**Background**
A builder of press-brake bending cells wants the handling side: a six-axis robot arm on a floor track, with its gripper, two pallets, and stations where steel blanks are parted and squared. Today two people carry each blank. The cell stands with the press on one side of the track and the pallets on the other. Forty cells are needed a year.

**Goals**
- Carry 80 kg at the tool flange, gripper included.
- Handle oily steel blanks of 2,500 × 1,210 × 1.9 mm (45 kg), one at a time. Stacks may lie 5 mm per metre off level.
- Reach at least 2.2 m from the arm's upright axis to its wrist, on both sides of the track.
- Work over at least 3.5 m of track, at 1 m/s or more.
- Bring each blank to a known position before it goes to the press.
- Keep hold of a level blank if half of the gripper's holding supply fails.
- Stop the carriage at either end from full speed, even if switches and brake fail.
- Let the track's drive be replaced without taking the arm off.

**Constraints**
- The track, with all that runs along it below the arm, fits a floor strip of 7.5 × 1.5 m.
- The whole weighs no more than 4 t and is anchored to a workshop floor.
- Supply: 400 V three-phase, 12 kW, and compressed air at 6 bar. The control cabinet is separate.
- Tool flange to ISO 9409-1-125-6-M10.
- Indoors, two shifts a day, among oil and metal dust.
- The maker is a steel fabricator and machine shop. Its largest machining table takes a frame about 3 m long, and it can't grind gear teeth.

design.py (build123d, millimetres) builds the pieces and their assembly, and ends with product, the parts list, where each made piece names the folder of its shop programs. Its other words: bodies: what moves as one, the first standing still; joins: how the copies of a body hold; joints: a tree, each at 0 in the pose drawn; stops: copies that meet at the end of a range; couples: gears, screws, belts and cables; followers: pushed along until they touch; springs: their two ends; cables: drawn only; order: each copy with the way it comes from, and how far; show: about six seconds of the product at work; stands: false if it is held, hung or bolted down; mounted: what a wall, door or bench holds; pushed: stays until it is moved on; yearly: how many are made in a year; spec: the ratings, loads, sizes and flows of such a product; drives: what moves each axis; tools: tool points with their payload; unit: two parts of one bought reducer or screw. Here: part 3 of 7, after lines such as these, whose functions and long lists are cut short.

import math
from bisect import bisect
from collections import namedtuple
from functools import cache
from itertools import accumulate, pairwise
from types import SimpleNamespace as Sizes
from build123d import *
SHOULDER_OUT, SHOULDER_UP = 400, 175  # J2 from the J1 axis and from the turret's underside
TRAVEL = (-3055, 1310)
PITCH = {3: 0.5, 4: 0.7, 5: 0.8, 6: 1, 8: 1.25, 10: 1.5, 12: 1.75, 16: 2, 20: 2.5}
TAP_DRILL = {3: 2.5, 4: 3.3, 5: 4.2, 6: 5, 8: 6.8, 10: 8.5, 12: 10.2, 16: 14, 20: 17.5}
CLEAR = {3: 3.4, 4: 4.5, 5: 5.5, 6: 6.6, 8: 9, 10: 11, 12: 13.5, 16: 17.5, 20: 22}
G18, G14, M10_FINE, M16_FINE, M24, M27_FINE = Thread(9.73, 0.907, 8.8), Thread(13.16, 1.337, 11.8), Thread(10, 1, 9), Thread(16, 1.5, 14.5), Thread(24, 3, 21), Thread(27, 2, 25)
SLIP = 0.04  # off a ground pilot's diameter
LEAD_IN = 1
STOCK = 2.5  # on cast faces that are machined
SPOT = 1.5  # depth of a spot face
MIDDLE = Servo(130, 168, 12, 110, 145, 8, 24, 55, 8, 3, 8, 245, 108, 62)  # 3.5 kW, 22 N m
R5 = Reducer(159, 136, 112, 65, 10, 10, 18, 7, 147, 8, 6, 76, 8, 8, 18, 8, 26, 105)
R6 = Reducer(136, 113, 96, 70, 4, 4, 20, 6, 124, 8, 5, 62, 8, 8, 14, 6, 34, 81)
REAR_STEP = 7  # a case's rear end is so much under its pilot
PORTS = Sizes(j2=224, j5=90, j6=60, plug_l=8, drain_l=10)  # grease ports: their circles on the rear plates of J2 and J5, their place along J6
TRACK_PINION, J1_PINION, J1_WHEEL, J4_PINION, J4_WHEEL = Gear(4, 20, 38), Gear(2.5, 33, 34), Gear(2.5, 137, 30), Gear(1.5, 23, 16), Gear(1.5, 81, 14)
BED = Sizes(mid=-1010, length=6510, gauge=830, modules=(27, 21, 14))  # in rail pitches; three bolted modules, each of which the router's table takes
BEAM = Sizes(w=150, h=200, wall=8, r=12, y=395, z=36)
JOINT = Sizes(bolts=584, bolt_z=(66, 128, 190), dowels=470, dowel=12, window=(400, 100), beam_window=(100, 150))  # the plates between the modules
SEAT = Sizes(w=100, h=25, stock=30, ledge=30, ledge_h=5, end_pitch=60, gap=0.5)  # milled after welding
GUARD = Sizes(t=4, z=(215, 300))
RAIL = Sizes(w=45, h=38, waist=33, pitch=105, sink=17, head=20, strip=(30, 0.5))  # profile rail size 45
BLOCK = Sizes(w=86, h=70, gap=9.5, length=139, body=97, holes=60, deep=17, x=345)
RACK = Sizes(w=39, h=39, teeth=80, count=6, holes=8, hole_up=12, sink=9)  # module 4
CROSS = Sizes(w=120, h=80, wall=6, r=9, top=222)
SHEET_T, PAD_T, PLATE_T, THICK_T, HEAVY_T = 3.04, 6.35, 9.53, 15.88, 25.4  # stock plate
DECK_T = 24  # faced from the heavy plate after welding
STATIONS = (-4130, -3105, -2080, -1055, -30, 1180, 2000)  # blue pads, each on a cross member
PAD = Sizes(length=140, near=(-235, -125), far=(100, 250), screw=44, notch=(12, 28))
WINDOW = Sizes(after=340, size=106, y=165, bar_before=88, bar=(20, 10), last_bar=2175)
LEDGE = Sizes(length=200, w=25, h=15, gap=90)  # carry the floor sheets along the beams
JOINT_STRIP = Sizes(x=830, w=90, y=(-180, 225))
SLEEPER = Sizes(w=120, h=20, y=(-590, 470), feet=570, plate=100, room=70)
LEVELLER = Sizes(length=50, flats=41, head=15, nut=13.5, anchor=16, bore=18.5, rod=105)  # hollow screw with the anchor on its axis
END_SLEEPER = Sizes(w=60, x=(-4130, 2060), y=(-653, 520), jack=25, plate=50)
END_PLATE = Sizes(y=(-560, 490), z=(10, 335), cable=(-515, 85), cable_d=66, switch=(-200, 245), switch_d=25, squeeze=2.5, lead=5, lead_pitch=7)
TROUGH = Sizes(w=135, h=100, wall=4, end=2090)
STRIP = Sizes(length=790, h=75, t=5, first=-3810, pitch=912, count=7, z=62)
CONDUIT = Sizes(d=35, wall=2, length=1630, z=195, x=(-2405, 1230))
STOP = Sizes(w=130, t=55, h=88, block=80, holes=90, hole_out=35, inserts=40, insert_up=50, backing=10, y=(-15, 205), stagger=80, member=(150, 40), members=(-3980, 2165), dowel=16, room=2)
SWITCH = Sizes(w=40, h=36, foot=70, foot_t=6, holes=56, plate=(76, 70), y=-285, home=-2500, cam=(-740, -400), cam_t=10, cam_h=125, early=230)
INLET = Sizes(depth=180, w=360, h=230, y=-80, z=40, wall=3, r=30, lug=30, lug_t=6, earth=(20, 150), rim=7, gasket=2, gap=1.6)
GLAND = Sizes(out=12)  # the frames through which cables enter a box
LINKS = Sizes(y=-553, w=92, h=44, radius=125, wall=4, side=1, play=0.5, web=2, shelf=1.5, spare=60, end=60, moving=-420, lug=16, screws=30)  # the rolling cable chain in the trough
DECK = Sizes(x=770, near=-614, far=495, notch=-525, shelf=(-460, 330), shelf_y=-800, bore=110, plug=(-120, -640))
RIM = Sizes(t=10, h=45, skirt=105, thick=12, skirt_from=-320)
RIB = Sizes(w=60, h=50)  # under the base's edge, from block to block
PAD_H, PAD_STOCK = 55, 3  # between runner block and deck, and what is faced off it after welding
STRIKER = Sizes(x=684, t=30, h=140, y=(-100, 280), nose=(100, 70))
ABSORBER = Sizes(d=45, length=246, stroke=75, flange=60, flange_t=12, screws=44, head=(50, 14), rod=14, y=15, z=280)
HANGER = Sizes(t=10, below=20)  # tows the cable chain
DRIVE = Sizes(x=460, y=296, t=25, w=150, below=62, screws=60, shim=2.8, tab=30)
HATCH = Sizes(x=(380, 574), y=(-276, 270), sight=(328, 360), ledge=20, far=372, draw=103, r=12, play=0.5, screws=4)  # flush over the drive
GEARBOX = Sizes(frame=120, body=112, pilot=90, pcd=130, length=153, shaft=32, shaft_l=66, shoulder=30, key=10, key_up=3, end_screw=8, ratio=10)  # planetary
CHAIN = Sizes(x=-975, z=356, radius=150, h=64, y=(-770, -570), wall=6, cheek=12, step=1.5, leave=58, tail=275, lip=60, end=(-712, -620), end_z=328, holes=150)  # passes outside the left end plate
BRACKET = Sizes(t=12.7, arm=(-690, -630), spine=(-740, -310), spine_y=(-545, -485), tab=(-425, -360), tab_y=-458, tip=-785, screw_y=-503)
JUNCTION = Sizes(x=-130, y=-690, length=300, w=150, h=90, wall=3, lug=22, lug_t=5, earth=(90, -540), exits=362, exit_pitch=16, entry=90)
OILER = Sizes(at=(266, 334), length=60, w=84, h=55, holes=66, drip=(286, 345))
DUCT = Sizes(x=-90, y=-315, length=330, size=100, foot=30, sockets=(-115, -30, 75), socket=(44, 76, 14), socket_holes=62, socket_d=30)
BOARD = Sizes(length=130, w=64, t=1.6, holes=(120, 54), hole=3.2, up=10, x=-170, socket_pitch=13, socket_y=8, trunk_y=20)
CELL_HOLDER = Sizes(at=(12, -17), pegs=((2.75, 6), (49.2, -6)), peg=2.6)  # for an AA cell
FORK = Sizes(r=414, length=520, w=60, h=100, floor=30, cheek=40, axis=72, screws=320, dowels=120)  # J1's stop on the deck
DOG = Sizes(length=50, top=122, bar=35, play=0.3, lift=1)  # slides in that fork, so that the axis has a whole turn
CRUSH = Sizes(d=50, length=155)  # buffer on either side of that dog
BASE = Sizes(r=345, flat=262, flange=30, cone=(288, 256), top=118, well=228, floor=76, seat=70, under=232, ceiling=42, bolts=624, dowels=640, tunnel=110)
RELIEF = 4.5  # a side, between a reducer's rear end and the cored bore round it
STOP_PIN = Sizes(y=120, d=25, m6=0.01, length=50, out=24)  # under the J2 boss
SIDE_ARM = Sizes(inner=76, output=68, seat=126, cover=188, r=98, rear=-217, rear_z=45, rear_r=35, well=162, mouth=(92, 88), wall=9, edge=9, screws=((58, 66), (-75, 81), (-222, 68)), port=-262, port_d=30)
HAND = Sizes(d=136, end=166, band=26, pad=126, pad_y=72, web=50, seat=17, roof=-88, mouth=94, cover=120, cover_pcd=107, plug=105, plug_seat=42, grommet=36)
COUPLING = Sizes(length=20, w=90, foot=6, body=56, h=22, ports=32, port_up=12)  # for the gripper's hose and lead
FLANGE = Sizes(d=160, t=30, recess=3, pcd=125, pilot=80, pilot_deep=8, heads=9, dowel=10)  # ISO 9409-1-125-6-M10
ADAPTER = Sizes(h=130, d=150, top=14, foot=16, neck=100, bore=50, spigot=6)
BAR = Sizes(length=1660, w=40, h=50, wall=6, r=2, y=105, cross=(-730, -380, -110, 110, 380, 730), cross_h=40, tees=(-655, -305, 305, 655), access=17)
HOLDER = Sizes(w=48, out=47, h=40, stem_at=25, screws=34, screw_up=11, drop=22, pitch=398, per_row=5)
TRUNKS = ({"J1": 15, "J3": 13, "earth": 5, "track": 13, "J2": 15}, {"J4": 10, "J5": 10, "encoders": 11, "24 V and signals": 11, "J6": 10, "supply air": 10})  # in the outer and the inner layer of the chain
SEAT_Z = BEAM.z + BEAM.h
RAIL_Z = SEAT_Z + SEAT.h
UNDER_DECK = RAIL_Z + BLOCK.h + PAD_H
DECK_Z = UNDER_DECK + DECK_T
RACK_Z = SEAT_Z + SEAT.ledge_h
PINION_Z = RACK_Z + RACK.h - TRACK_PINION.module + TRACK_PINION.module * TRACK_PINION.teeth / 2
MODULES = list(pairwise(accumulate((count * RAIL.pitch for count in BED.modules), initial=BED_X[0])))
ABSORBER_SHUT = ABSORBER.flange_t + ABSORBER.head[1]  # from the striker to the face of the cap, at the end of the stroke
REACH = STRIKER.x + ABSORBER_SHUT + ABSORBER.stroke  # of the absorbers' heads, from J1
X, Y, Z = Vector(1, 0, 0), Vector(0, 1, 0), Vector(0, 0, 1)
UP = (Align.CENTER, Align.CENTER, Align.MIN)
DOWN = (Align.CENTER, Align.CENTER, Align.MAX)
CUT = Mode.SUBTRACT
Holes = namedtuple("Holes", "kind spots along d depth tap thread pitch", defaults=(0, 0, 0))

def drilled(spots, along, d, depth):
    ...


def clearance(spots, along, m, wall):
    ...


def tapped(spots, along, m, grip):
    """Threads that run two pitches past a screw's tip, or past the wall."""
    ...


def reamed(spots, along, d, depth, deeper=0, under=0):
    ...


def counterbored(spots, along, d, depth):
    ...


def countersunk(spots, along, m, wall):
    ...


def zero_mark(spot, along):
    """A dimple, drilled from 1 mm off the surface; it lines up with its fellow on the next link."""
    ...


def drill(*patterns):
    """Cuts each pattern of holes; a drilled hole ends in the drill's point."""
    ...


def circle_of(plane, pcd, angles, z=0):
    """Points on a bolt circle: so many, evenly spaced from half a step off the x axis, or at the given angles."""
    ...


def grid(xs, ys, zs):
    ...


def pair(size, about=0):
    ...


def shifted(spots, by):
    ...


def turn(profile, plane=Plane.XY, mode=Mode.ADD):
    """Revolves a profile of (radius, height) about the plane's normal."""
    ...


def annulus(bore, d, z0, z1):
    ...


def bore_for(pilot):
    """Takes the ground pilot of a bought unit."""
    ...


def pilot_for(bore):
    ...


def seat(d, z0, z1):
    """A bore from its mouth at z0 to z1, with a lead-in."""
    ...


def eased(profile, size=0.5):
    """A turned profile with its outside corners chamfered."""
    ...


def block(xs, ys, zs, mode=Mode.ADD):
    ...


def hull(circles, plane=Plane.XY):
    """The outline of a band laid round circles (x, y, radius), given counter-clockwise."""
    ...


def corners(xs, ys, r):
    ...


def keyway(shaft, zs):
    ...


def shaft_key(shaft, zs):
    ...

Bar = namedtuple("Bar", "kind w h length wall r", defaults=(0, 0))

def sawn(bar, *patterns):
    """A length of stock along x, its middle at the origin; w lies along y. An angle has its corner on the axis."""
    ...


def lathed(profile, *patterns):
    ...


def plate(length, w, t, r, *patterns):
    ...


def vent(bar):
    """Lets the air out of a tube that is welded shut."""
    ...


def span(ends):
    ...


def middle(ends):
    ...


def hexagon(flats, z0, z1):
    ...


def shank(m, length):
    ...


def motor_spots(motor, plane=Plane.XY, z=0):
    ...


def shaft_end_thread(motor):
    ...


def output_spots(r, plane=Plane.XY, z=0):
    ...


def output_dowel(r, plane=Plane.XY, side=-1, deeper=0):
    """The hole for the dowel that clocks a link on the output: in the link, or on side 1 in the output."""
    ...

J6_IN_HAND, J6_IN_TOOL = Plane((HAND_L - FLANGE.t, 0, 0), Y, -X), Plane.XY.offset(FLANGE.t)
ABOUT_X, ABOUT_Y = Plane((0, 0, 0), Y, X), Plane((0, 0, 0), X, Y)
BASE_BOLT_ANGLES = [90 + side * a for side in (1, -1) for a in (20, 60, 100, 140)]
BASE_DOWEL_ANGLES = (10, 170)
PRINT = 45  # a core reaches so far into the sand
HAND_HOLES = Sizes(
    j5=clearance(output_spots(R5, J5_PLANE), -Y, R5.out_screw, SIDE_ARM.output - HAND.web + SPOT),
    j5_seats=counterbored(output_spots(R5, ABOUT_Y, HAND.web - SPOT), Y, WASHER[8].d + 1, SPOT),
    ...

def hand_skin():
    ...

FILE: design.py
@cache
def hand_core():
    h, cast, room = HAND, R6.pilot / 2 - STOCK, (R6.pilot - REAR_STEP) / 2 + RELIEF
    with BuildPart() as core:
        turn([(0, h.roof - 3), (room - 22, h.roof), (room - 6, h.roof + 14), (room - 1, h.roof + 40), (room, 0), (room, h.end - h.seat - 2), (cast, h.end - h.seat + 2), (cast, h.end + PRINT), (0, h.end + PRINT + 4)], ABOUT_X)
        turn(annulus(0, h.pad - 6, h.web - SPOT, h.pad_y), ABOUT_Y, CUT)
        turn([(0, -h.pad_y - PRINT - 4), (h.mouth / 2, -h.pad_y - PRINT), (h.mouth / 2, h.web - SPOT), (0, h.web - SPOT)], ABOUT_Y)
    return core.part


def make_hand():
    with BuildPart() as hand:
        add(hand_skin())
        add(hand_core(), mode=CUT)
        turn(seat(bore_for(R5.out), HAND.pad_y, SIDE_ARM.output), ABOUT_Y, CUT)
        turn(seat(bore_for(R6.pilot), HAND.end, HAND.end - HAND.seat), ABOUT_X, CUT)
        drill(*vars(HAND_HOLES).values())
    return hand.part


COUPLING_SPOTS = circle_of(Plane.XY, HAND.cover_pcd, (45, 315))
COUPLING_XS = pair(COUPLING.length, COUPLING_SPOTS[0].X)


def make_coupling():
    """Stands on the hand cover, under two of its screws."""
    with BuildPart() as coupling:
        block(COUPLING_XS, pair(COUPLING.w), (0, COUPLING.foot))
        block(COUPLING_XS, pair(COUPLING.body), (0, COUPLING.h))
        fillet(coupling.edges().filter_by(Axis.X).group_by(Axis.Z)[-1], 6)
        drill(clearance(COUPLING_SPOTS, Z, 4, COUPLING.foot))
    return coupling.part


FLANGE_ANGLES = range(30, 360, 60)
FLANGE_PROFILE = eased([(FLANGE.pilot / 2, 0), (FLANGE.d / 2, 0), (FLANGE.d / 2, FLANGE.t + FLANGE.recess), (bore_for(R6.out) / 2, FLANGE.t + FLANGE.recess), (bore_for(R6.out) / 2, FLANGE.t), (0, FLANGE.t), (0, FLANGE.pilot_deep), (FLANGE.pilot / 2, FLANGE.pilot_deep)], LEAD_IN)
FLANGE_HOLES = Sizes(j6=clearance(output_spots(R6, z=FLANGE.pilot_deep), Z, R6.out_screw, FLANGE.t - FLANGE.pilot_deep), heads=counterbored(output_spots(R6, z=FLANGE.pilot_deep), Z, 14, FLANGE.heads),
                     clock=output_dowel(R6, J6_IN_TOOL), port=tapped([Z * FLANGE.pilot_deep], Z, M10_FINE, PORTS.plug_l)._replace(depth=FLANGE.t - FLANGE.pilot_deep + 1), mark=zero_mark((FLANGE.d / 2, 0, FLANGE.t / 2), -X),
                     tool=tapped(circle_of(Plane.XY, FLANGE.pcd, FLANGE_ANGLES), Z, 10, 16), dowel=reamed(circle_of(Plane.XY, FLANGE.pcd, [0]), Z, FLANGE.dowel, 13))


def make_tool_flange():
    return lathed(FLANGE_PROFILE, *vars(FLANGE_HOLES).values())


# ---------------------------------------------------------------- Bed
INSIDE = BEAM.y - BEAM.w / 2  # half the width between the beams
STOP_FACES = (TRAVEL[0] - REACH, TRAVEL[1] + REACH)
STOPS = [(STOP_FACES[0], STOP.y[0], -1), (STOP_FACES[0] - STOP.stagger, STOP.y[1], -1), (STOP_FACES[1], STOP.y[0], 1)]  # face, y, outward
WINDOW_XS = [x + WINDOW.after for x in STATIONS[:-1]]
SWITCH_XS = [TRAVEL[0] + SWITCH.early + SWITCH.cam[0], SWITCH.home + SWITCH.cam[0], TRAVEL[1] - SWITCH.early + SWITCH.cam[1]]
JOINT_XS = [ends[0] for ends in MODULES[1:]]
BEAM_ENDS = [(x0 + THICK_T * (x0 in JOINT_XS), x1 - THICK_T * (x1 in JOINT_XS)) for x0, x1 in MODULES]
SEAT_ENDS = [(x0 + SEAT.gap * (x0 in JOINT_XS), x1 - SEAT.gap * (x1 in JOINT_XS)) for x0, x1 in MODULES]
TROUGH_ENDS = [(x0, min(x1, TROUGH.end)) for x0, x1 in SEAT_ENDS]
RACK_PITCH = math.pi * TRACK_PINION.module
RACK_L = RACK.teeth * RACK_PITCH

BEAM_BARS = [Bar("box", BEAM.w, BEAM.h, span(ends), BEAM.wall, BEAM.r) for ends in BEAM_ENDS]
GUARD_BARS = [Bar("rect", GUARD.t, span(GUARD.z), span(ends)) for ends in SEAT_ENDS]

LEDGE_BAR = Bar("rect", LEDGE.w, LEDGE.h, LEDGE.length)
CROSS_BAR = Bar("box", CROSS.w, CROSS.h, 2 * INSIDE, CROSS.wall, CROSS.r)
STOP_BAR = Bar("rect", *STOP.member, 2 * INSIDE)
SLEEPER_BAR = Bar("rect", SLEEPER.w, SLEEPER.h, span(SLEEPER.y))
END_SLEEPER_BAR = Bar("rect", END_SLEEPER.w, SLEEPER.h, span(END_SLEEPER.y))
TROUGH_BARS = [Bar("angle", TROUGH.w, TROUGH.h, span(ends), TROUGH.wall) for ends in TROUGH_ENDS]
STRIP_BAR = Bar("rect", STRIP.t, STRIP.h, STRIP.length)
CONDUIT_BAR = Bar("tube", CONDUIT.d, CONDUIT.d, CONDUIT.length, CONDUIT.wall)
WINDOW_BAR = Bar("rect", *WINDOW.bar, WINDOW.size)
STOP_BLOCK = Bar("rect", STOP.block, STOP.block, STOP.w)


def row(count, pitch, about=0):
    return [about + (k - (count - 1) / 2) * pitch for k in range(count)]


def across(spots, about):
    """Points of the bed as they lie on a bar that runs across it, its middle at "about"."""
    return [(spot - Vector(about)).rotate(Axis.Z, -90) for spot in spots]


def pad_screws(stations, z):
    return grid([x + PAD.screw for x in stations], (middle(PAD.near), middle(PAD.far)), [z])


def stop_screws(stops, z):
    return [Vector(face + out * (STOP.t + STOP.hole_out), side, z) for face, y, out in stops for side in pair(STOP.holes, y)]


def stop_dowels(stops, z):
    return [Vector(face + out * (STOP.t + STOP.hole_out), y, z) for face, y, out in stops]


def switch_screws(z):
    return [Vector(x, SWITCH.y, z) for at in SWITCH_XS for x in pair(SWITCH.holes, at)]


def feet(xs, z):
    return grid(xs, pair(SLEEPER.feet), [z])


def ledge_spots(z):
    """Spread along each beam, between the cross members, the feet and the switches."""
    spots = []
    for side in (-1, 1):
        taken = [*((x, CROSS.w) for x in STATIONS), *((x, STOP.member[0]) for x in STOP.members), *((x, SLEEPER.room) for x in WINDOW_XS), *((x, 2 * THICK_T) for x in JOINT_XS), *((x, SWITCH.plate[0]) for x in SWITCH_XS if side < 0)]
        for (_, start), (end, _) in pairwise(sorted(pair(w, x) for x, w in taken)):
            count = int((end - start + LEDGE.gap) // (LEDGE.length + LEDGE.gap))
            spots += grid([round(x) for x in row(count, (end - start) / max(count, 1), (start + end) / 2)], [side * (INSIDE - LEDGE.w / 2)], [z])
    return spots


def on_module(k, spots):
    return [spot for spot in spots if MODULES[k][0] < spot.X < MODULES[k][1]]


def end_jacks(xs, z):
    return grid(xs, (END_SLEEPER.y[0] + END_SLEEPER.jack, END_SLEEPER.y[1] - END_SLEEPER.jack), [z])


RAIL_XS = row(round(BED.length / RAIL.pitch), RAIL.pitch)
RACK_XS = row(RACK.count * RACK.holes, RACK_L / RACK.holes)
LINKS_X = LINKS.moving + middle(TRAVEL)  # the chain's fixed end lies under the middle of its moving end's way
LINKS_FLOOR = BEAM.z + TROUGH.wall
TROUGH_CORNERS = grid(map(middle, TROUGH_ENDS), [-BEAM.y - BEAM.w / 2 - TROUGH.w], [BEAM.z])
LINKS_FOOT = countersunk(grid([LINKS_X], pair(LINKS.screws, LINKS.y), [LINKS_FLOOR + LINKS.wall]), -Z, 6, LINKS.wall)
TROUGH_THREADS = tapped(shifted(LINKS_FOOT.spots, -TROUGH_CORNERS[1] - Z * LINKS.wall), -Z, 6, TROUGH.wall)
CROSS_HOLES = Sizes(pads=tapped(across(pad_screws([0], CROSS.h / 2), (0, 0, 0)), -Z, 6, CROSS.wall), vent=vent(CROSS_BAR))
STOP_HOLES = [Sizes(screws=tapped(across(stop_screws(stops, STOP_BAR.h / 2), (x, 0, 0)), -Z, 16, STOP_BAR.h), dowels=reamed(across(stop_dowels(stops, STOP_BAR.h / 2), (x, 0, 0)), -Z, STOP.dowel, 20))
              for stops, x in zip((STOPS[:2], STOPS[2:]), STOP.members)]
SLEEPER_THREADS = tapped(across(feet([0], SLEEPER.h / 2), (0, middle(SLEEPER.y), 0)), -Z, M27_FINE, SLEEPER.h)
LEDGE_THREAD = tapped([Z * LEDGE.h / 2], -Z, 6, LEDGE.h)
JOINT_HOLES = Sizes(bolts=clearance(grid(pair(JOINT.bolts), JOINT.bolt_z, [THICK_T]), -Z, 16, THICK_T), dowels=reamed(grid(pair(JOINT.dowels), JOINT.bolt_z[1:2], [THICK_T]), -Z, JOINT.dowel, THICK_T + 2))
END_SLEEPER_THREADS = tapped(across(end_jacks([0], SLEEPER.h / 2), (0, middle(END_SLEEPER.y), 0)), -Z, 20, SLEEPER.h)
STOP_BLOCK_HOLES = Sizes(foot=clearance(grid(pair(STOP.holes), [STOP.hole_out - STOP.block / 2], [STOP.block / 2]), -Z, 16, STOP.block),
                         dowel=reamed([(0, STOP.hole_out - STOP.block / 2, -STOP.block / 2)], Z, STOP.dowel, 32),
                         buffer=clearance(grid(pair(STOP.inserts), [STOP.block / 2], [STOP.insert_up - STOP.block / 2]), -Y, 10, STOP.block))


def make_beam():
    return sawn(BEAM_BARS[0])


def make_middle_beam():
    return sawn(BEAM_BARS[1])


def make_right_beam():
    return sawn(BEAM_BARS[2])


def make_joint_plate():
    """Bolted and dowelled in pairs before the beams are welded to them, so that the modules go together again as they were welded; its x is the bed's y, its y the height."""
    outer, z = BEAM.y + BEAM.w / 2, BEAM.z + BEAM.h / 2
    with BuildPart() as joint:
        with BuildSketch() as outline:
            Polygon((-outer, BEAM.z), (outer, BEAM.z), (outer, SEAT_Z), (INSIDE + 2, SEAT_Z), (INSIDE + 2, CROSS.top), (-INSIDE - 2, CROSS.top), (-INSIDE - 2, SEAT_Z), (-outer, SEAT_Z), align=None)
            fillet([v for v in outline.vertices() if abs(v.X) > BEAM.y], BEAM.r)
            with Locations((0, JOINT.bolt_z[1])):
                RectangleRounded(*JOINT.window, 30, mode=CUT)
            with Locations((-BEAM.y, z), (BEAM.y, z)):
                RectangleRounded(*JOINT.beam_window, 20, mode=CUT)
        extrude(amount=THICK_T)
        drill(*vars(JOINT_HOLES).values())
    return joint.part


def make_left_guard():
    return sawn(GUARD_BARS[0])


def make_middle_guard():
    return sawn(GUARD_BARS[1])


def make_right_guard():
    return sawn(GUARD_BARS[2])


def make_floor_ledge():
    return sawn(LEDGE_BAR, LEDGE_THREAD)


def seat_holes(k, far):
    """On the first, second or third module, from the middle of the rail's underside."""
    ends = SEAT_ENDS[k]
    on_it = lambda xs: [BED.mid + x - middle(ends) for x in xs if ends[0] < BED.mid + x < ends[1]]
    return Sizes(rail=tapped(grid(on_it(RAIL_XS), [0], [0]), -Z, 12, SEAT.h), end=tapped(grid([(k - 1) * span(ends) / 2] * (k != 1), pair(SEAT.end_pitch), [-SEAT.h / 2]), X * (1 - k), 12, 24),
                 rack=tapped(grid(on_it(RACK_XS) * far, [-SEAT.w / 2], [RACK_Z + RACK.hole_up - RAIL_Z]), Y, 8, 15))


def rail_seat(k, far):
    """The far seat has the shoulder that aligns its rail, and the ledge and face for the rack; the near rail is aligned by the carriage."""
    xs, side = pair(span(SEAT_ENDS[k])), -SEAT.w / 2
    with BuildPart() as bar:
        block(xs, pair(SEAT.w), (-SEAT.h, 0))
        if far:
            block(xs, (side, -RAIL.w / 2), (0, SEAT.stock - SEAT.h))
            block(xs, (side - SEAT.ledge, side), (-SEAT.h, SEAT.ledge_h - SEAT.h))
        drill(*vars(seat_holes(k, far)).values())
    return bar.part


def make_near_seat():
    return rail_seat(0, False)


def make_near_right_seat():
    return rail_seat(2, False)


def make_near_middle_seat():
    return rail_seat(1, False)


def make_far_left_seat():
    return rail_seat(0, True)


def make_far_seat():
    return rail_seat(1, True)


def make_far_right_seat():
    return rail_seat(2, True)


def make_cross_member():
    return sawn(CROSS_BAR, *vars(CROSS_HOLES).values())


def make_left_stop_member():
    return sawn(STOP_BAR, *vars(STOP_HOLES[0]).values())


def make_right_stop_member():
    return sawn(STOP_BAR, *vars(STOP_HOLES[1]).values())


def make_sleeper():
    return sawn(SLEEPER_BAR, SLEEPER_THREADS)


def make_end_sleeper():
    return sawn(END_SLEEPER_BAR, END_SLEEPER_THREADS)


def make_floor_plate():
    """Spreads the levelling screw's load on the floor."""
    return plate(SLEEPER.plate, SLEEPER.plate, PLATE_T, 10, drilled([Z * PLATE_T], -Z, LEVELLER.bore, PLATE_T + 1))


def make_levelling_screw():
    """The floor is drilled through it, with the bed in place and level; the anchor's nut then clamps it straight down on its plate. Drawn from its tip."""
    with BuildPart() as screw:
        Cylinder(M27_FINE.d / 2, LEVELLER.length, align=UP)
        hexagon(LEVELLER.flats, LEVELLER.length, LEVELLER.length + LEVELLER.head)
        Hole(LEVELLER.bore / 2)
    return screw.part


def make_levelling_nut():
    with BuildPart() as nut:
        hexagon(LEVELLER.flats, 0, LEVELLER.nut)
        Hole(M27_FINE.d / 2)
    return nut.part


def make_anchor_rod():
    """What is bonded into the floor is left out."""
    return lathed(eased(annulus(0, LEVELLER.anchor, 0, LEVELLER.rod), LEAD_IN))


def make_foot_plate():
    return plate(END_SLEEPER.plate, END_SLEEPER.plate, THICK_T, 10)


def make_trough():
    return sawn(TROUGH_BARS[0])


def make_middle_trough():
    return sawn(TROUGH_BARS[1], TROUGH_THREADS)


def make_right_trough():
    return sawn(TROUGH_BARS[2])


def make_wear_strip():
    return sawn(STRIP_BAR)


def make_conduit():
    return sawn(CONDUIT_BAR)


def make_window_bar():
    return sawn(WINDOW_BAR)


def make_stop_block():
    """Bears 50 kN on its dowel and screws; an absorber on the carriage brings 27 kN at most, at full speed and load with the drive still pushing."""
    return sawn(STOP_BLOCK, *vars(STOP_BLOCK_HOLES).values())


def on_sheet(k, spots):
    """Those of the points that lie on a floor sheet, measured from its middle."""
    return shifted(on_module(k, spots), X * -middle(MODULES[k]))


SWITCH_THREADS = tapped(grid(pair(SWITCH.holes), [0], [PLATE_T]), -Z, 5, PLATE_T)


def make_switch_plate():
    """Welded to the near beam."""
    return plate(*SWITCH.plate, PLATE_T, 4, SWITCH_THREADS)


def floor_sheet(k):
    """Screwed down, so that the feet can be reached; the switches and the stops stand in openings, on the frame."""
    stop_l = STOP.t + STOP.block
    openings = [(grid(WINDOW_XS, pair(2 * WINDOW.y), [0]), WINDOW.size, WINDOW.size), (grid(SWITCH_XS, [-INSIDE], [0]), SWITCH.plate[0] + 4, 2 * SWITCH.plate[1]),
                ([Vector(face + out * (stop_l / 2 + STOP.room), y) for face, y, out in STOPS], stop_l + 4 * STOP.room + 2, STOP.w + 2 * STOP.room + 2)]
    with BuildPart() as sheet:
        with BuildSketch():
            Rectangle(span(MODULES[k]) - 1, 2 * INSIDE - 2)
            for spots, length, w in openings:
                for spot in on_sheet(k, spots):
                    with Locations(spot):
                        RectangleRounded(length, w, 4, mode=CUT)
            with Locations(*on_sheet(k, pad_screws(STATIONS, 0) + ledge_spots(0))):
                Circle(CLEAR[6] / 2, mode=CUT)
        extrude(amount=SHEET_T)
    return sheet.part


def make_left_floor_sheet():
    return floor_sheet(0)


def make_middle_floor_sheet():
    return floor_sheet(1)


def make_right_floor_sheet():
    return floor_sheet(2)


def pad(ys):
    return plate(PAD.length, span(ys), PAD_T, 3, clearance([(PAD.screw, 0, PAD_T)], -Z, 6, PAD_T))


def make_near_pad():
    with BuildPart() as near:
        add(pad(PAD.near))
        block(pair(2 * PAD.notch[0], PAD.length / 2), pair(PAD.notch[1]), (0, PAD_T), CUT)
    return near.part


def make_far_pad():
    return pad(PAD.far)


def make_joint_strip():
    return plate(JOINT_STRIP.w, span(JOINT_STRIP.y), SHEET_T, 3)


def make_end_lid():
    return plate(WINDOW.size, WINDOW.size, SHEET_T, 3)


def end_screws(z):
    """On an end plate, whose x is the bed's y and whose y is the height."""
    return grid([y for side in pair(BED.gauge) for y in pair(SEAT.end_pitch, side)], [SEAT_Z + SEAT.h / 2], [z])


def inlet_screws(z):
    return grid(pair(INLET.w - 120, INLET.y), pair(INLET.h + INLET.lug, INLET.z + INLET.h / 2), [z])


LEFT_PLATE_HOLES = Sizes(screws=countersunk(end_screws(0), Z, 12, THICK_T), inlet=tapped(inlet_screws(0), Z, 8, 10), earth=tapped([(*INLET.earth, 0)], Z, 6, 9))
RIGHT_PLATE_HOLES = countersunk(end_screws(THICK_T), -Z, 12, THICK_T)


def end_plate(windows, *patterns):
    with BuildPart() as end:
        with BuildSketch():
            with Locations((middle(END_PLATE.y), middle(END_PLATE.z))):
                RectangleRounded(span(END_PLATE.y), span(END_PLATE.z), 4)
            for at, d in windows:
                with Locations(at):
                    Circle(d / 2, mode=CUT)
        extrude(amount=THICK_T)
        drill(*patterns)
    return end.part


def make_left_end_plate():
    return end_plate([(END_PLATE.cable, END_PLATE.cable_d), (END_PLATE.switch, END_PLATE.switch_d)], *vars(LEFT_PLATE_HOLES).values())


def make_right_end_plate():
    return end_plate([], RIGHT_PLATE_HOLES)


def inlet_rim(z, inset):
    with BuildSketch(Plane((INLET.y, INLET.z + INLET.h / 2, z))) as rim:
        for less, mode in ((inset, Mode.ADD), (INLET.rim, CUT)):
            RectangleRounded(INLET.w - 2 * less, INLET.h - 2 * less, INLET.r - less, mode=mode)
    return rim.sketch


def make_inlet_gasket():
    """Squeezed by a fifth when the box's lugs seat."""
    with BuildPart() as gasket:
        extrude(inlet_rim(0, 1), -INLET.gasket)
    return gasket.part


def make_inlet_box():
    """Open toward the end plate, in whose frame it is drawn."""
    ys, zs = pair(INLET.w, INLET.y), (INLET.z, INLET.z + INLET.h)
    with BuildPart() as box:
        block(ys, zs, (-INLET.depth, -INLET.gap))
        fillet(box.edges().group_by(Axis.Z)[0] + box.edges().filter_by(Axis.Z), INLET.r)
        offset(amount=-INLET.wall, openings=box.faces().sort_by(Axis.Z)[-1])
        extrude(inlet_rim(-INLET.gap, 0), -INLET.wall)
        with Locations(*inlet_screws(0)):
            Box(INLET.lug, INLET.lug + 2, INLET.lug_t, align=DOWN)
        with Locations(*grid(row(3, 95, INLET.y), [middle(zs)], [-INLET.depth])):  # sockets for power, signals and air
            Box(60, 100, 25, align=DOWN)
        block((ys[0] - GLAND.out, ys[0] + 3 * INLET.wall), pair(END_PLATE.cable_d - 4, END_PLATE.cable[1]), (-150, -55))  # entry frame for the trunks
        drill(clearance(inlet_screws(0), -Z, 8, INLET.lug_t))
    return box.part


def rail_outline(play):
    w, waist, h = RAIL.w / 2 + play, RAIL.waist / 2 + play, RAIL.h + play
    half = [(w, 0), (w, 10), (waist, 16), (waist, 21), (w, 27), (w, h - 4), (w - 4, h)]
    return [*half, *((-y, z) for y, z in half[::-1])]


def make_rail():
    with BuildPart() as rail:
        with BuildSketch(Plane.YZ):
            Polygon(*rail_outline(0), align=None)
            with Locations((0, RAIL.h)):
                Rectangle(RAIL.strip[0], 2 * RAIL.strip[1], mode=CUT)
        extrude(amount=BED.length / 2, both=True)
        with Locations(*grid(RAIL_XS, [0], [RAIL.h])):
            CounterBoreHole(7, RAIL.head / 2, RAIL.sink, RAIL.h)
    return rail.part


def make_rail_strip():
    with BuildPart() as strip:
        Box(BED.length, *RAIL.strip, align=DOWN)
    return strip.part


def block_spots(z):
    return grid(pair(BLOCK.holes), pair(BLOCK.holes), [z])


BLOCK_THREADS = Holes("tap", block_spots(BLOCK.h), -Z, TAP_DRILL[10], BLOCK.deep + 1, 10, BLOCK.deep, PITCH[10])


def make_runner_block():
    with BuildPart() as runner:
        block(pair(BLOCK.body), pair(BLOCK.w), (BLOCK.gap, BLOCK.h))
        block(pair(BLOCK.length), pair(BLOCK.w - 2), (BLOCK.gap + 1, BLOCK.h - 11))  # ball returns and wipers
        with BuildSketch(Plane.YZ):
            Polygon(*rail_outline(0.05), align=None)
        extrude(amount=BLOCK.length, both=True, mode=CUT)
        drill(BLOCK_THREADS)
    return runner.part


def make_rack():
    """Six lengths butted in a row. The seat face lies at y = 0; the row starts and ends in the middle of a gap."""
    m, slope, half = TRACK_PINION.module, math.tan(math.radians(20)), RACK.count * RACK_L / 2
    flank = [(RACK_PITCH / 4 + depth * slope, RACK.h - m - depth) for depth in (1.25 * m, -m)]
    top = [point for x in row(RACK.count * RACK.teeth, RACK_PITCH) for point in (*((x - dx, z) for dx, z in flank), *((x + dx, z) for dx, z in flank[::-1]))]
    with BuildPart() as rack:
        with BuildSketch(Plane.XZ):
            Polygon((-half, flank[0][1]), (-half, 0), (half, 0), (half, flank[0][1]), *top[::-1], align=None)
        extrude(amount=RACK.w)
        with Locations(*(Plane(spot, z_dir=-Y) for spot in grid(RACK_XS, [-RACK.w], [RACK.hole_up]))):
            CounterBoreHole(CLEAR[8] / 2, 7.5, RACK.sink, RACK.w)
    return rack.part


STOP_BUFFER_THREADS = tapped(grid(pair(STOP.inserts), [0], [STOP.insert_up]), -Y, 10, STOP.backing)


def make_stop_buffer():
    with BuildPart() as buffer:
        block(pair(STOP.w), (-STOP.t, 0), (0, STOP.h))
        chamfer(buffer.edges().filter_by(Axis.Y), 6)
        drill(STOP_BUFFER_THREADS)
    return buffer.part


def make_limit_switch():
    with BuildPart() as switch:
        Box(SWITCH.foot, SWITCH.w, SWITCH.foot_t, align=UP)
        Box(SWITCH.w, SWITCH.w, SWITCH.h, align=UP)
        drill(clearance(grid(pair(SWITCH.holes), [0], [0]), Z, 5, SWITCH.foot_t))
    return switch.part


# ---------------------------------------------------------------- Carriage
BLOCK_SPOTS = grid(pair(2 * BLOCK.x), pair(BED.gauge), [0])
DRIVE_PLANE = Plane((DRIVE.x, DRIVE.y, PINION_Z), X, -Y)  # the gearbox's flange; its motor lies toward +z
RIM_BARS = Sizes(far=Bar("rect", RIM.t, RIM.h, 2 * DECK.x), right=Bar("rect", RIM.t, RIM.h, DECK.far - RIM.t - DECK.near - RIM.thick), left=Bar("rect", RIM.t, RIM.h, DECK.far - RIM.t - DECK.notch),
                 skirt=Bar("rect", RIM.thick, RIM.skirt, DECK.x - DECK.shelf[1]), shelf=Bar("rect", RIM.t, RIM.skirt, DECK.shelf[1] - RIM.skirt_from))
STRIKER_BAR = Bar("rect", STRIKER.t, STRIKER.h, span(STRIKER.y))
NOSE_BAR = Bar("rect", *STRIKER.nose, STOP.stagger + ABSORBER_SHUT)
RIB_BAR = Bar("rect", RIB.w, RIB.h, BED.gauge - BLOCK.w)
ABSORBER_SPOT = Vector(ABSORBER.y - middle(STRIKER.y), STRIKER.t / 2, ABSORBER.z - UNDER_DECK + STRIKER.h / 2)  # on the striker
STRIKER_THREADS = tapped(shifted(grid(pair(ABSORBER.screws), [0], pair(ABSORBER.screws)), ABSORBER_SPOT), -Y, 6, STRIKER.t)
CAM_BAR = Bar("rect", SWITCH.cam_t, SWITCH.cam_h, span(SWITCH.cam))
LINKS_BEND = Vector(LINKS.moving - TRAVEL[0] / 2 + middle(TRAVEL) + LINKS.spare, LINKS.y, LINKS_FLOOR + LINKS.wall + LINKS.play + LINKS.h / 2 + LINKS.radius)
LINKS_W, LINKS_TOP = LINKS.w - 2 * (LINKS.side + LINKS.play), LINKS_BEND.Z + LINKS.radius + LINKS.h / 2
LINKS_THREADS = tapped(grid(pair(LINKS.screws, LINKS.moving), [LINKS.y - LINKS_W / 2], [LINKS_TOP + LINKS.lug / 2]), Y, 8, 15)
HANGER_BAR = Bar("rect", HANGER.t, LINKS.end, round(UNDER_DECK - LINKS_TOP + HANGER.below))
HANGER_PLANE = Plane((LINKS.moving, LINKS.y - (LINKS_W + HANGER.t) / 2, UNDER_DECK - HANGER_BAR.length / 2), Z, -X)
HANGER_HOLES = clearance([HANGER_PLANE.to_local_coords(spot - Y * HANGER.t) for spot in LINKS_THREADS.spots], Y, 8, HANGER.t)
BEHIND = -Vector(SHOULDER_OUT, STOP_PIN.y).normalized()  # half a turn from where the pin is in mid range
FORK_PLANE = Plane(BEHIND * FORK.r, Z.cross(BEHIND), Z)
FORK_BAR, GUIDE_L = Bar("rect", FORK.w, FORK.h, FORK.length), FORK.length - 2 * FORK.cheek
FORK_HOLES = Sizes(foot=clearance(grid(pair(FORK.screws), [0], [FORK.floor]), -Z, 16, FORK.floor), dowels=reamed(grid(pair(FORK.dowels), [0], [FORK.floor]), -Z, 16, FORK.floor + 2))
CHEEK_HOLES = [clearance([(side * FORK.length / 2, 0, FORK.axis)], X * -side, 16, FORK.cheek) for side in (-1, 1)]
GUIDE_THREADS = [tapped([Z * side * GUIDE_L / 2], Z * -side, 16, 30) for side in (-1, 1)]
DOG_ZS = (FORK.floor + DOG.lift, DOG.top)
HATCH_XS, HATCH_YS = pair(span(HATCH.x) + 2 * HATCH.ledge, middle(HATCH.x)), (HATCH.y[0] - HATCH.ledge, HATCH.far)
SPACER_BAR = Bar("rect", BLOCK.w, PAD_H, BLOCK.body)
SPACER_HOLES = clearance(block_spots(PAD_H / 2), -Z, 10, PAD_H)
SPACER_SINKS = drilled(block_spots(-PAD_H / 2), Z, 13.5, 6)  # take the heads of the screws that hold the deck down while it is faced


def deck_screws(z):
    return [spot + hole for spot in BLOCK_SPOTS for hole in block_spots(z)]


def drive_screws(z):
    return grid(row(3, DRIVE.screws, DRIVE.x), [DRIVE.y + DRIVE.t / 2], [z])


def hatch_screws(z):
    return grid(pair(span(HATCH.x) + HATCH.ledge, middle(HATCH.x)), row(HATCH.screws, (span(HATCH_YS) - 4 * HATCH.ledge) / (HATCH.screws - 1), middle(HATCH_YS)), [z])


def bracket_screws(z):
    return grid((BRACKET.spine[0] + 22, middle(BRACKET.tab)), [BRACKET.screw_y], [z])


def chain_screws(z):
    return grid([middle(BRACKET.arm)], pair(CHAIN.holes, middle(CHAIN.y)), [z])


def junction_screws(z):
    return grid(pair(JUNCTION.length + JUNCTION.lug, JUNCTION.x), pair(JUNCTION.w - 40, JUNCTION.y), [z])


def oiler_screws(z):
    return grid([OILER.at[0]], pair(OILER.holes, OILER.at[1]), [z])


def duct_screws(z):
    return grid(pair(DUCT.length + DUCT.foot + 6, DUCT.x), pair(DUCT.size - 40, DUCT.y), [z])


def board_spots(z):
    return grid(pair(BOARD.holes[0], BOARD.x), pair(BOARD.holes[1], DUCT.y), [z])


DECK_HOLES = Sizes(  # z = 0 is the deck's top
    blocks=clearance(deck_screws(0), -Z, 10, DECK_T), heads=counterbored(deck_screws(0), -Z, 18, 11),
    fork=tapped([FORK_PLANE.from_local_coords(spot - Z * FORK.floor) for spot in FORK_HOLES.foot.spots], -Z, 16, DECK_T),
    fork_dowels=reamed([FORK_PLANE.from_local_coords(spot - Z * FORK.floor) for spot in FORK_HOLES.dowels.spots], -Z, 16, DECK_T + 2),
    drive=countersunk(drive_screws(-PAD_T), -Z, 12, DECK_T - PAD_T), hatch=tapped(hatch_screws(-PAD_T), -Z, 6, 10),
    base=tapped(circle_of(Plane.XY, BASE.bolts, BASE_BOLT_ANGLES), -Z, 20, DECK_T), dowels=reamed(circle_of(Plane.XY, BASE.dowels, BASE_DOWEL_ANGLES), -Z, 16, 21),
    bracket=tapped(bracket_screws(0), -Z, 8, 13), oiler=tapped(oiler_screws(0), -Z, 5, 10), lead=drilled([(*OILER.at, 0)], -Z, 9, DECK_T + 1), drip=drilled([(*OILER.drip, 0)], -Z, 6, DECK_T + 1),
    earth=tapped([(*JUNCTION.earth, -DECK_T)], Z, 6, 9), duct=tapped(duct_screws(0), -Z, 6, 9),
    board=tapped(board_spots(0), -Z, 3, 6), plug=tapped([(*DECK.plug, 0)], -Z, M24, DECK_T), junction=tapped(junction_screws(-DECK_T), Z, 6, 11))


def hatch_outline(play=0):
    return hull(corners(pair(span(HATCH_XS) - 2 * play, middle(HATCH_XS)), pair(span(HATCH_YS) - 2 * play, middle(HATCH_YS)), HATCH.r))


def make_deck():
    """The track drive lifts out whole through the large opening; its mesh is seen and gauged through the small one."""
    d = DECK
    with BuildPart() as deck:
        with BuildSketch():
            Polygon((d.x, d.far), (-d.x, d.far), (-d.x, d.notch), (d.shelf[0], d.notch), (d.shelf[0], d.shelf_y), (d.shelf[1], d.shelf_y), (d.shelf[1], d.near), (d.x, d.near), align=None)
            fillet([v for v in vertices() if (v.X, v.Y) in ((d.shelf[0], d.notch), (d.shelf[1], d.near))], 12)
            Circle(d.bore / 2, mode=CUT)
            for ys in (HATCH.y, HATCH.sight):
                add(hull(corners(HATCH.x, ys, HATCH.r)), mode=CUT)
        extrude(amount=-DECK_T)
        extrude(hatch_outline(), -PAD_T, mode=CUT)
        drill(*vars(DECK_HOLES).values())
    return deck.part


HATCH_HOLES = countersunk(hatch_screws(0), -Z, 6, PAD_T)


def make_drive_hatch():
    with BuildPart() as hatch:
        extrude(hatch_outline(HATCH.play), -PAD_T)
        drill(HATCH_HOLES)
    return hatch.part


def make_deck_rib():
    """With the ribs, and the bed's feet beside its beams, the base tilts 0.04 mrad for each kN m: 0.5 mm at full reach, and 23 Hz."""
    return sawn(RIB_BAR)


def make_far_rim():
    return sawn(RIM_BARS.far)


def make_right_rim():
    return sawn(RIM_BARS.right)


def make_left_rim():
    return sawn(RIM_BARS.left)


def make_deck_skirt():
    return sawn(RIM_BARS.skirt)


def make_shelf_skirt():
    return sawn(RIM_BARS.shelf)


def make_striker():
    with BuildPart() as striker:
        add(sawn(STRIKER_BAR, STRIKER_THREADS))
        turn(annulus(0, ABSORBER.d + 1, -STRIKER.t, 0), Plane(ABSORBER_SPOT, X, Y), CUT)
    return striker.part


ABSORBER_HOLES = countersunk(grid(pair(ABSORBER.screws), pair(ABSORBER.screws), [ABSORBER.flange_t]), -Z, 6, ABSORBER.flange_t)


def make_absorber_body():
    """Drawn from the face of its flange that bears on the striker. It takes 1.6 kJ of its 2: carriage, blank and rotor at 1.25 m/s, and the drive's push over the stroke."""
    a, top = ABSORBER, ABSORBER.flange_t
    with BuildPart() as absorber:
        add(plate(a.flange, a.flange, top, 6, ABSORBER_HOLES))
        turn(eased(annulus(0, a.d, ABSORBER_SHUT + a.stroke - a.length, 1), 2))
        turn(annulus(0, a.rod + 0.1, -a.stroke - 2 * a.head[1], top), mode=CUT)
    return absorber.part


def make_absorber_rod():
    """Its wide cap spreads the blow over the polyurethane buffer."""
    a, tip = ABSORBER, ABSORBER_SHUT + ABSORBER.stroke
    return lathed(eased([(0, -2 * a.head[1]), (a.rod / 2, -2 * a.head[1]), (a.rod / 2, tip - a.head[1]), (a.head[0] / 2, tip - a.head[1]), (a.head[0] / 2, tip), (0, tip)], LEAD_IN))


def make_striker_nose():
    """Meets the buffer that stands further back, when the absorber is at the end of its stroke."""
    return sawn(NOSE_BAR)


def make_chain_hanger():
    return sawn(HANGER_BAR, HANGER_HOLES)


def make_stop_fork():
    """The pin under the turret pushes the dog along the bar into a buffer, which stops the loaded arm, with its wheel and rotor, from full speed."""
    with BuildPart() as fork:
        block(pair(FORK.length), pair(FORK.w), (0, FORK.h))
        block(pair(GUIDE_L), pair(FORK.w), (FORK.floor, FORK.h), CUT)
        drill(*vars(FORK_HOLES).values(), *CHEEK_HOLES)
    return fork.part


def make_stop_bar():
    """Screwed to both cheeks of the fork, which it ties together."""
    return lathed(annulus(0, DOG.bar, *pair(GUIDE_L)), *GUIDE_THREADS)


def make_stop_dog():
    """The fork's floor keeps it upright."""
    with BuildPart() as dog:
        block(pair(DOG.length), pair(FORK.w), DOG_ZS)
        for side in (-1, 1):
            turn(seat(DOG.bar + DOG.play, DOG.length / 2, 0), Plane(Z * FORK.axis, z_dir=X * side), CUT)
    return dog.part


def make_j1_buffer():
    return lathed(eased(annulus(DOG.bar - 0.1, CRUSH.d, 0, CRUSH.length), LEAD_IN))


def make_switch_cam():
    """Long enough to hold an outer switch from where it trips to the end of the absorber's stroke."""
    return sawn(CAM_BAR)


def make_block_spacer():
    return sawn(SPACER_BAR, SPACER_HOLES, SPACER_SINKS)


DRIVE_TOP = UNDER_DECK - DRIVE.shim - PINION_Z
DRIVE_HOLES = Sizes(gearbox=clearance(circle_of(Plane.XY, GEARBOX.pcd, 4), -Z, 8, DRIVE.t), heads=counterbored(circle_of(Plane.XY, GEARBOX.pcd, 4, -DRIVE.t), Z, 14, 5),
                    deck=tapped(grid(row(3, DRIVE.screws), [DRIVE_TOP], [-DRIVE.t / 2]), -Y, 12, 20))


def make_drive_shim():
    """Ground to suit, which sets the pinion's backlash; with the bracket's screws slack it draws out into the hatch."""
    with BuildPart() as shim:
        with BuildSketch():
            with Locations((0, -DRIVE.tab / 2)):
                RectangleRounded(DRIVE.w, DRIVE.t + DRIVE.tab, 3)
            with Locations(*grid(row(3, DRIVE.screws), [DRIVE.t / 2], [0])):
                SlotCenterToCenter(DRIVE.t, CLEAR[12], 90, mode=CUT)
        extrude(amount=DRIVE.shim)
    return shim.part


def make_drive_bracket():
    """Drawn on the gearbox's flange."""
    with BuildPart() as bracket:
        block(pair(DRIVE.w), (-DRIVE.below, DRIVE_TOP), (-DRIVE.t, 0))
        turn(seat(bore_for(GEARBOX.pilot), 0, -8), mode=CUT)
        Hole(GEARBOX.shaft / 2 + 10)
        drill(*vars(DRIVE_HOLES).values())
    return bracket.part


GEARBOX_THREADS = Sizes(front=tapped(circle_of(Plane.XY, GEARBOX.pcd, 4), Z, 8, 15), motor=tapped(motor_spots(MIDDLE, z=GEARBOX.length), -Z, MIDDLE.screw, 13))
GEARBOX_INSIDE = Sizes(bearing=(40, 80, 18), bearings=(2, 40), carrier=60, planets=(70, 94), ring=96, sun=14)


def make_gearbox_case():
    g, s = GEARBOX, GEARBOX_INSIDE
    with BuildPart() as case:
        turn(eased(annulus(0, g.pilot - SLIP, -6, 1)))
        turn(annulus(0, g.body, 0, g.length))
        for frame, zs in ((g.frame, (0, 22)), (MIDDLE.frame, (g.length - 22, g.length))):
            with BuildSketch(Plane.XY.offset(zs[0])):
                RectangleRounded(frame, frame, 10)
            extrude(amount=span(zs))
        turn([(0, -6), (s.bearing[0] / 2 + 0.5, -6), (s.bearing[0] / 2 + 0.5, s.bearings[0]), (s.bearing[1] / 2, s.bearings[0]), (s.bearing[1] / 2, s.carrier - 2), (s.ring / 2, s.carrier - 2), (s.ring / 2, s.planets[1] + 1),
              (22, s.planets[1] + 1), (22, g.length - 4), (MIDDLE.pilot / 2, g.length - 4), (MIDDLE.pilot / 2, g.length), (0, g.length)], mode=CUT)
        drill(*vars(GEARBOX_THREADS).values())
    return case.part

def make_gearbox_output():
    """Shaft and carrier with its three planets."""
    g, s = GEARBOX, GEARBOX_INSIDE
    with BuildPart() as shaft:
        turn([(0, -g.shaft_l), (g.shaft / 2 - 1, -g.shaft_l), (g.shaft / 2 - 0.01, 1 - g.shaft_l), (g.shaft / 2 - 0.01, -g.shoulder), (s.bearing[0] / 2 - 0.05, -g.shoulder), (s.bearing[0] / 2 - 0.05, s.carrier), (s.ring / 2 - 2, s.carrier),
              (s.ring / 2 - 2, s.planets[0]), (0, s.planets[0])])
        with Locations((0, 0, s.planets[0])):
            with PolarLocations((s.ring + s.sun) / 4, 3):
                Cylinder((s.ring - s.sun) / 4 - 0.2, span(s.planets), align=UP)
        shaft_key(g, (2 - g.shaft_l, -g.shoulder - 2))
        drill(shaft_end_thread(g))
    return shaft.part


def make_gearbox_sun():
    """With the hub that takes the motor's shaft; drawn from the motor's flange face."""
    s = GEARBOX_INSIDE
    with BuildPart() as sun:
        turn([(0, s.planets[0] + 0.1 - GEARBOX.length), (s.sun / 2, s.planets[0] + 0.1 - GEARBOX.length), (s.sun / 2, -MIDDLE.shaft_l - 2), (21.9, -MIDDLE.shaft_l - 2), (21.9, -7), (0, -7)])
        turn(annulus(0, MIDDLE.shaft, -MIDDLE.shaft_l, 0), mode=CUT)
        keyway(MIDDLE, (-MIDDLE.shaft_l, 0))
    return sun.part


CHAIN_THREADS = tapped(chain_screws(DECK_Z), -Z, 8, 18)


def chain_point(angle, run=0):
    """On the middle line of the loop, at an angle from +x, and so far on toward its end at the junction box; with the way that it runs there."""
    out = X.rotate(Axis.Y, -angle)
    on = out.rotate(Axis.Y, 90)
    return Vector(CHAIN.x, middle(CHAIN.y), CHAIN.z) + out * CHAIN.radius + on * run, on


def make_chain_loop():
    """The closed guide in which the cables turn back from the chain's moving end to the junction box."""
    c = CHAIN
    flat = lambda *where: (chain_point(*where)[0].X, chain_point(*where)[0].Z)
    with BuildPart() as chain:
        for high, ys, past, mode in ((c.h - 2 * c.step, c.y, 0, Mode.ADD), *((c.h, pair(c.cheek, y), 0, Mode.ADD) for y in pair(span(c.y) - c.cheek, middle(c.y))), (c.h - 2 * c.wall, (c.y[0] + c.wall, c.y[1] - c.wall), 110, CUT)):
            if mode is CUT:
                block(c.end, c.y, (c.end_z, DECK_Z))
            with BuildSketch(Plane.XZ.offset(-middle(ys))):
                with BuildLine():
                    Line(flat(270, -c.lip), flat(270))
                    ThreePointArc(flat(270), flat(180), flat(c.leave))
                    Line(flat(c.leave), flat(c.leave, c.tail + past))
                trace(line_width=high)
            extrude(amount=span(ys) / 2, both=True, mode=mode)
        drill(CHAIN_THREADS)
    return chain.part


# The chain rolls: its bend moves at half the carriage's speed. It is drawn as a fixed part, which is open on top, and a moving part
def make_chain_lower_run():
    with BuildPart() as run:
        xs = (LINKS_X - LINKS.end / 2, LINKS_BEND.X)
        block(xs, pair(LINKS.w, LINKS.y), (LINKS_FLOOR, LINKS_FLOOR + LINKS.h))
        block(xs, pair(LINKS.w - 2 * LINKS.side, LINKS.y), (LINKS_FLOOR + LINKS.wall, LINKS_TOP), CUT)
        drill(LINKS_FOOT)
    return run.part


def compartments():
    """Each trunk has one to itself: its middle across the chain and toward the bend's centre, its width and its height."""
    rooms, inside = {}, LINKS.h / 2 - LINKS.wall
    for layer, zs in zip(TRUNKS, ((-inside, LINKS.shelf - LINKS.web / 2), (LINKS.shelf + LINKS.web / 2, inside))):
        y = LINKS.wall - LINKS_W / 2
        play = (-2 * y - sum(layer.values()) - LINKS.web * (len(layer) - 1)) / len(layer)
        for name, d in layer.items():
            rooms[name] = (y + (d + play) / 2, middle(zs), d + play, span(zs))
            y += d + play + LINKS.web
    return rooms


def make_chain_upper_run():
    """A shelf and separators keep the trunks apart; the thickest bend at 8.9 diameters, the others at 10 or more."""
    x, z = LINKS_BEND.X, LINKS_BEND.Z
    with BuildPart() as run:
        for (y, inward, w, h), mode in (((0, 0, LINKS_W, LINKS.h), Mode.ADD), *((room, CUT) for room in compartments().values())):
            r = LINKS.radius - inward
            with BuildSketch(Plane.XZ.offset(-LINKS.y - y)):
                with BuildLine():
                    Line((x - LINKS.end, z - r), (x, z - r))
                    ThreePointArc((x, z - r), (x + r, z), (x, z + r))
                    Line((x, z + r), (LINKS.moving - LINKS.end / 2, z + r))
                trace(line_width=h)
            extrude(amount=w / 2, both=True, mode=mode)
        block(pair(LINKS.end, LINKS.moving), pair(LINKS_W, LINKS.y), (LINKS_TOP, LINKS_TOP + LINKS.lug))
        drill(LINKS_THREADS)
    return run.part


CHAIN_BRACKET_HOLES = countersunk(bracket_screws(BRACKET.t) + chain_screws(BRACKET.t), -Z, 8, BRACKET.t)


def make_chain_bracket():
    b = BRACKET
    with BuildPart() as bracket:
        with BuildSketch() as outline:
            for xs, ys in ((b.spine, b.spine_y), (b.arm, (b.tip, b.spine_y[1])), (b.tab, (b.spine_y[0], b.tab_y))):
                with Locations((middle(xs), middle(ys))):
                    Rectangle(span(xs), span(ys))
            fillet(outline.vertices(), 7)
        extrude(amount=b.t)
        drill(CHAIN_BRACKET_HOLES)
    return bracket.part


def make_junction_box():
    """Hangs under the deck, which lies at z = 0."""
    j = JUNCTION
    with BuildPart() as box:
        block(pair(j.length, j.x), pair(j.w, j.y), (-j.h, 0))
        fillet(box.edges().filter_by(Axis.Z), 10)
        block(pair(j.length - 4 * j.wall, j.x), pair(j.w - 4 * j.wall, j.y), (j.wall - j.h, -j.lug_t), CUT)
        block(pair(j.length + 2 * j.lug, j.x), pair(j.w - 20, j.y), (-j.lug_t, 0))
        block(pair(j.length - 30, j.x), (j.y + j.w / 2 - j.wall, j.y + j.w / 2 + GLAND.out), (j.wall - j.h, -j.wall))  # entry frame with the keyed sockets of the arm's cables
        block((j.x - j.length / 2 - GLAND.out, j.x - j.length / 2 + j.wall), pair(j.entry, j.y), (j.wall - j.h, -j.h / 2))  # the same for the cables from the chain, between the screws
        drill(clearance(junction_screws(0), -Z, 6, j.lug_t))
    return box.part


def make_oiler():
    with BuildPart() as oiler:
        block(pair(OILER.length, OILER.at[0]), pair(OILER.w, OILER.at[1]), (0, 10))
        block(pair(OILER.length, OILER.at[0]), pair(OILER.holes - 14, OILER.at[1]), (0, OILER.h))
        chamfer(oiler.edges().group_by(Axis.Z)[-1], 6)
        drill(clearance(oiler_screws(0), Z, 5, 10))
    return oiler.part


DUCT_HOLES = clearance(shifted(duct_screws(SHEET_T), Vector(-DUCT.x, -DUCT.y)), -Z, 6, SHEET_T)
DUCT_NOTCH = (BASE.tunnel - 10, 2 * BASE.ceiling, 8)
DUCT_WALL = (DUCT.length - 2 * SHEET_T, DUCT.size - SHEET_T)


def make_duct_hood():
    """A hat section; its bends have an inner radius of one thickness."""
    x, top, t = DUCT.length / 2, DUCT.size, SHEET_T
    half = [(x + DUCT.foot, 0), (x + DUCT.foot, t), (x, t), (x, top)], [(x - t, top - t), (x - t, 0)]
    with BuildPart() as hood:
        with BuildSketch(Plane.XZ) as section:
            Polygon(*half[0], *((-u, v) for u, v in half[0][::-1]), *((-u, v) for u, v in half[1][::-1]), *half[1], align=None)
            for spots, r in ((((x, top), (x - t, 0)), 2 * t), (((x, t), (x - t, top - t)), t)):
                fillet([v for v in section.vertices() if any(math.dist((abs(v.X), v.Y), spot) < 0.01 for spot in spots)], r)
        extrude(amount=DUCT.size / 2, both=True)
        drill(DUCT_HOLES)
    return hood.part


def socket_screws(z):
    return grid(DUCT.sockets, pair(DUCT.socket_holes, DUCT.size / 2), [z])


SOCKET_THREADS = tapped(socket_screws(SHEET_T), -Z, 3, SHEET_T)


def duct_wall(front):
    with BuildPart() as wall:
        with BuildSketch() as outline:
            Rectangle(*DUCT_WALL, align=(Align.CENTER, Align.MIN))
            fillet(outline.vertices().group_by(Axis.Y)[-1], SHEET_T)
            if front:
                with Locations(*grid(DUCT.sockets, [DUCT.size / 2], [0])):
                    Circle(DUCT.socket_d / 2, mode=CUT)
            else:
                with Locations((-DUCT.x, 0)):
                    RectangleRounded(*DUCT_NOTCH, mode=CUT)
        extrude(amount=SHEET_T)
        if front:
            drill(SOCKET_THREADS)
    return wall.part


def make_duct_front():
    return duct_wall(True)


def make_duct_back():
    return duct_wall(False)


def make_edge_trim():
    """Clipped on the notch through which the cables leave the duct."""
    w, h, r = DUCT_NOTCH
    with BuildPart() as trim:
        for out, z0, z1 in ((0, -1.5, SHEET_T + 1.5), (5, -1.5, 0), (5, SHEET_T, SHEET_T + 1.5)):
            with BuildSketch(Plane.XY.offset(z0)):
                RectangleRounded(w + 2 * out, h + 2 * out, r + out)
                RectangleRounded(w - 4, h - 4, r - 2, mode=CUT)
            extrude(amount=z1 - z0)
        split(bisect_by=Plane((0, 0.5, 0), z_dir=Y))
    return trim.part


def make_service_socket():
    w, h, proud = DUCT.socket
    with BuildPart() as socket:
        with BuildSketch():
            RectangleRounded(w, h, 5)
        extrude(amount=4)
        with BuildSketch():
            RectangleRounded(w, DUCT.socket_holes - 12, 8)
        extrude(amount=proud)
        Cylinder(DUCT.socket_d / 2 - 1, 12, align=DOWN)
        drill(clearance(grid([0], pair(DUCT.socket_holes), [0]), Z, 3, 4))
    return socket.part


def make_encoder_board():
    with BuildPart() as board:
        with BuildSketch():
            Rectangle(BOARD.length, BOARD.w)
            with GridLocations(*BOARD.holes, 2, 2):
                Circle(BOARD.hole / 2, mode=CUT)
            with Locations(*(Vector(CELL_HOLDER.at) - Vector(peg) for peg in CELL_HOLDER.pegs)):
                Circle(CELL_HOLDER.peg / 2, mode=CUT)
        extrude(amount=BOARD.t)
    return board.part


STANDOFF_THREAD = Holes("tap", [Vector(0, 0, BOARD.up)], -Z, TAP_DRILL[3], 7, 3, 6, PITCH[3])


def make_standoff():
    with BuildPart() as standoff:
        hexagon(5.5, 0, BOARD.up)
        turn([*shank(3, 6), (1.5, 0), (0, 0)])
        drill(STANDOFF_THREAD)
    return standoff.part


# ---------------------------------------------------------------- Gripper; z = 0 is the tool flange's face
BAR_Z = -ADAPTER.h - THICK_T - BAR.h / 2
CROSS_RISE = (BAR.h - BAR.cross_h) / 2
END_HOLDER_Z = -BAR.cross_h / 2
CUP_XS = row(HOLDER.per_row, HOLDER.pitch)

ADAPTER_PROFILE = eased([(ADAPTER.bore / 2, -ADAPTER.h), (ADAPTER.d / 2, -ADAPTER.h), (ADAPTER.d / 2, ADAPTER.foot - ADAPTER.h), (ADAPTER.neck / 2, ADAPTER.foot - ADAPTER.h), (ADAPTER.neck / 2, -ADAPTER.top),
                         (ADAPTER.d / 2, -ADAPTER.top), (ADAPTER.d / 2, 0), (pilot_for(FLANGE.pilot) / 2, 0), (pilot_for(FLANGE.pilot) / 2, ADAPTER.spigot), (ADAPTER.bore / 2, ADAPTER.spigot)], LEAD_IN)
FOOT_DOWELS = circle_of(Plane.XY, FLANGE.pcd, (0, 180))
ADAPTER_HOLES = Sizes(foot=reamed(shifted(FOOT_DOWELS, -Z * ADAPTER.h), Z, FLANGE.dowel, ADAPTER.foot + 2), flange=clearance(circle_of(Plane.XY, FLANGE.pcd, FLANGE_ANGLES), -Z, 10, ADAPTER.top), dowel=reamed(circle_of(Plane.XY, FLANGE.pcd, [0]), -Z, FLANGE.dowel, ADAPTER.top + 2),
                      plate=tapped(circle_of(Plane.XY, FLANGE.pcd, FLANGE_ANGLES, -ADAPTER.h), Z, 12, ADAPTER.foot))
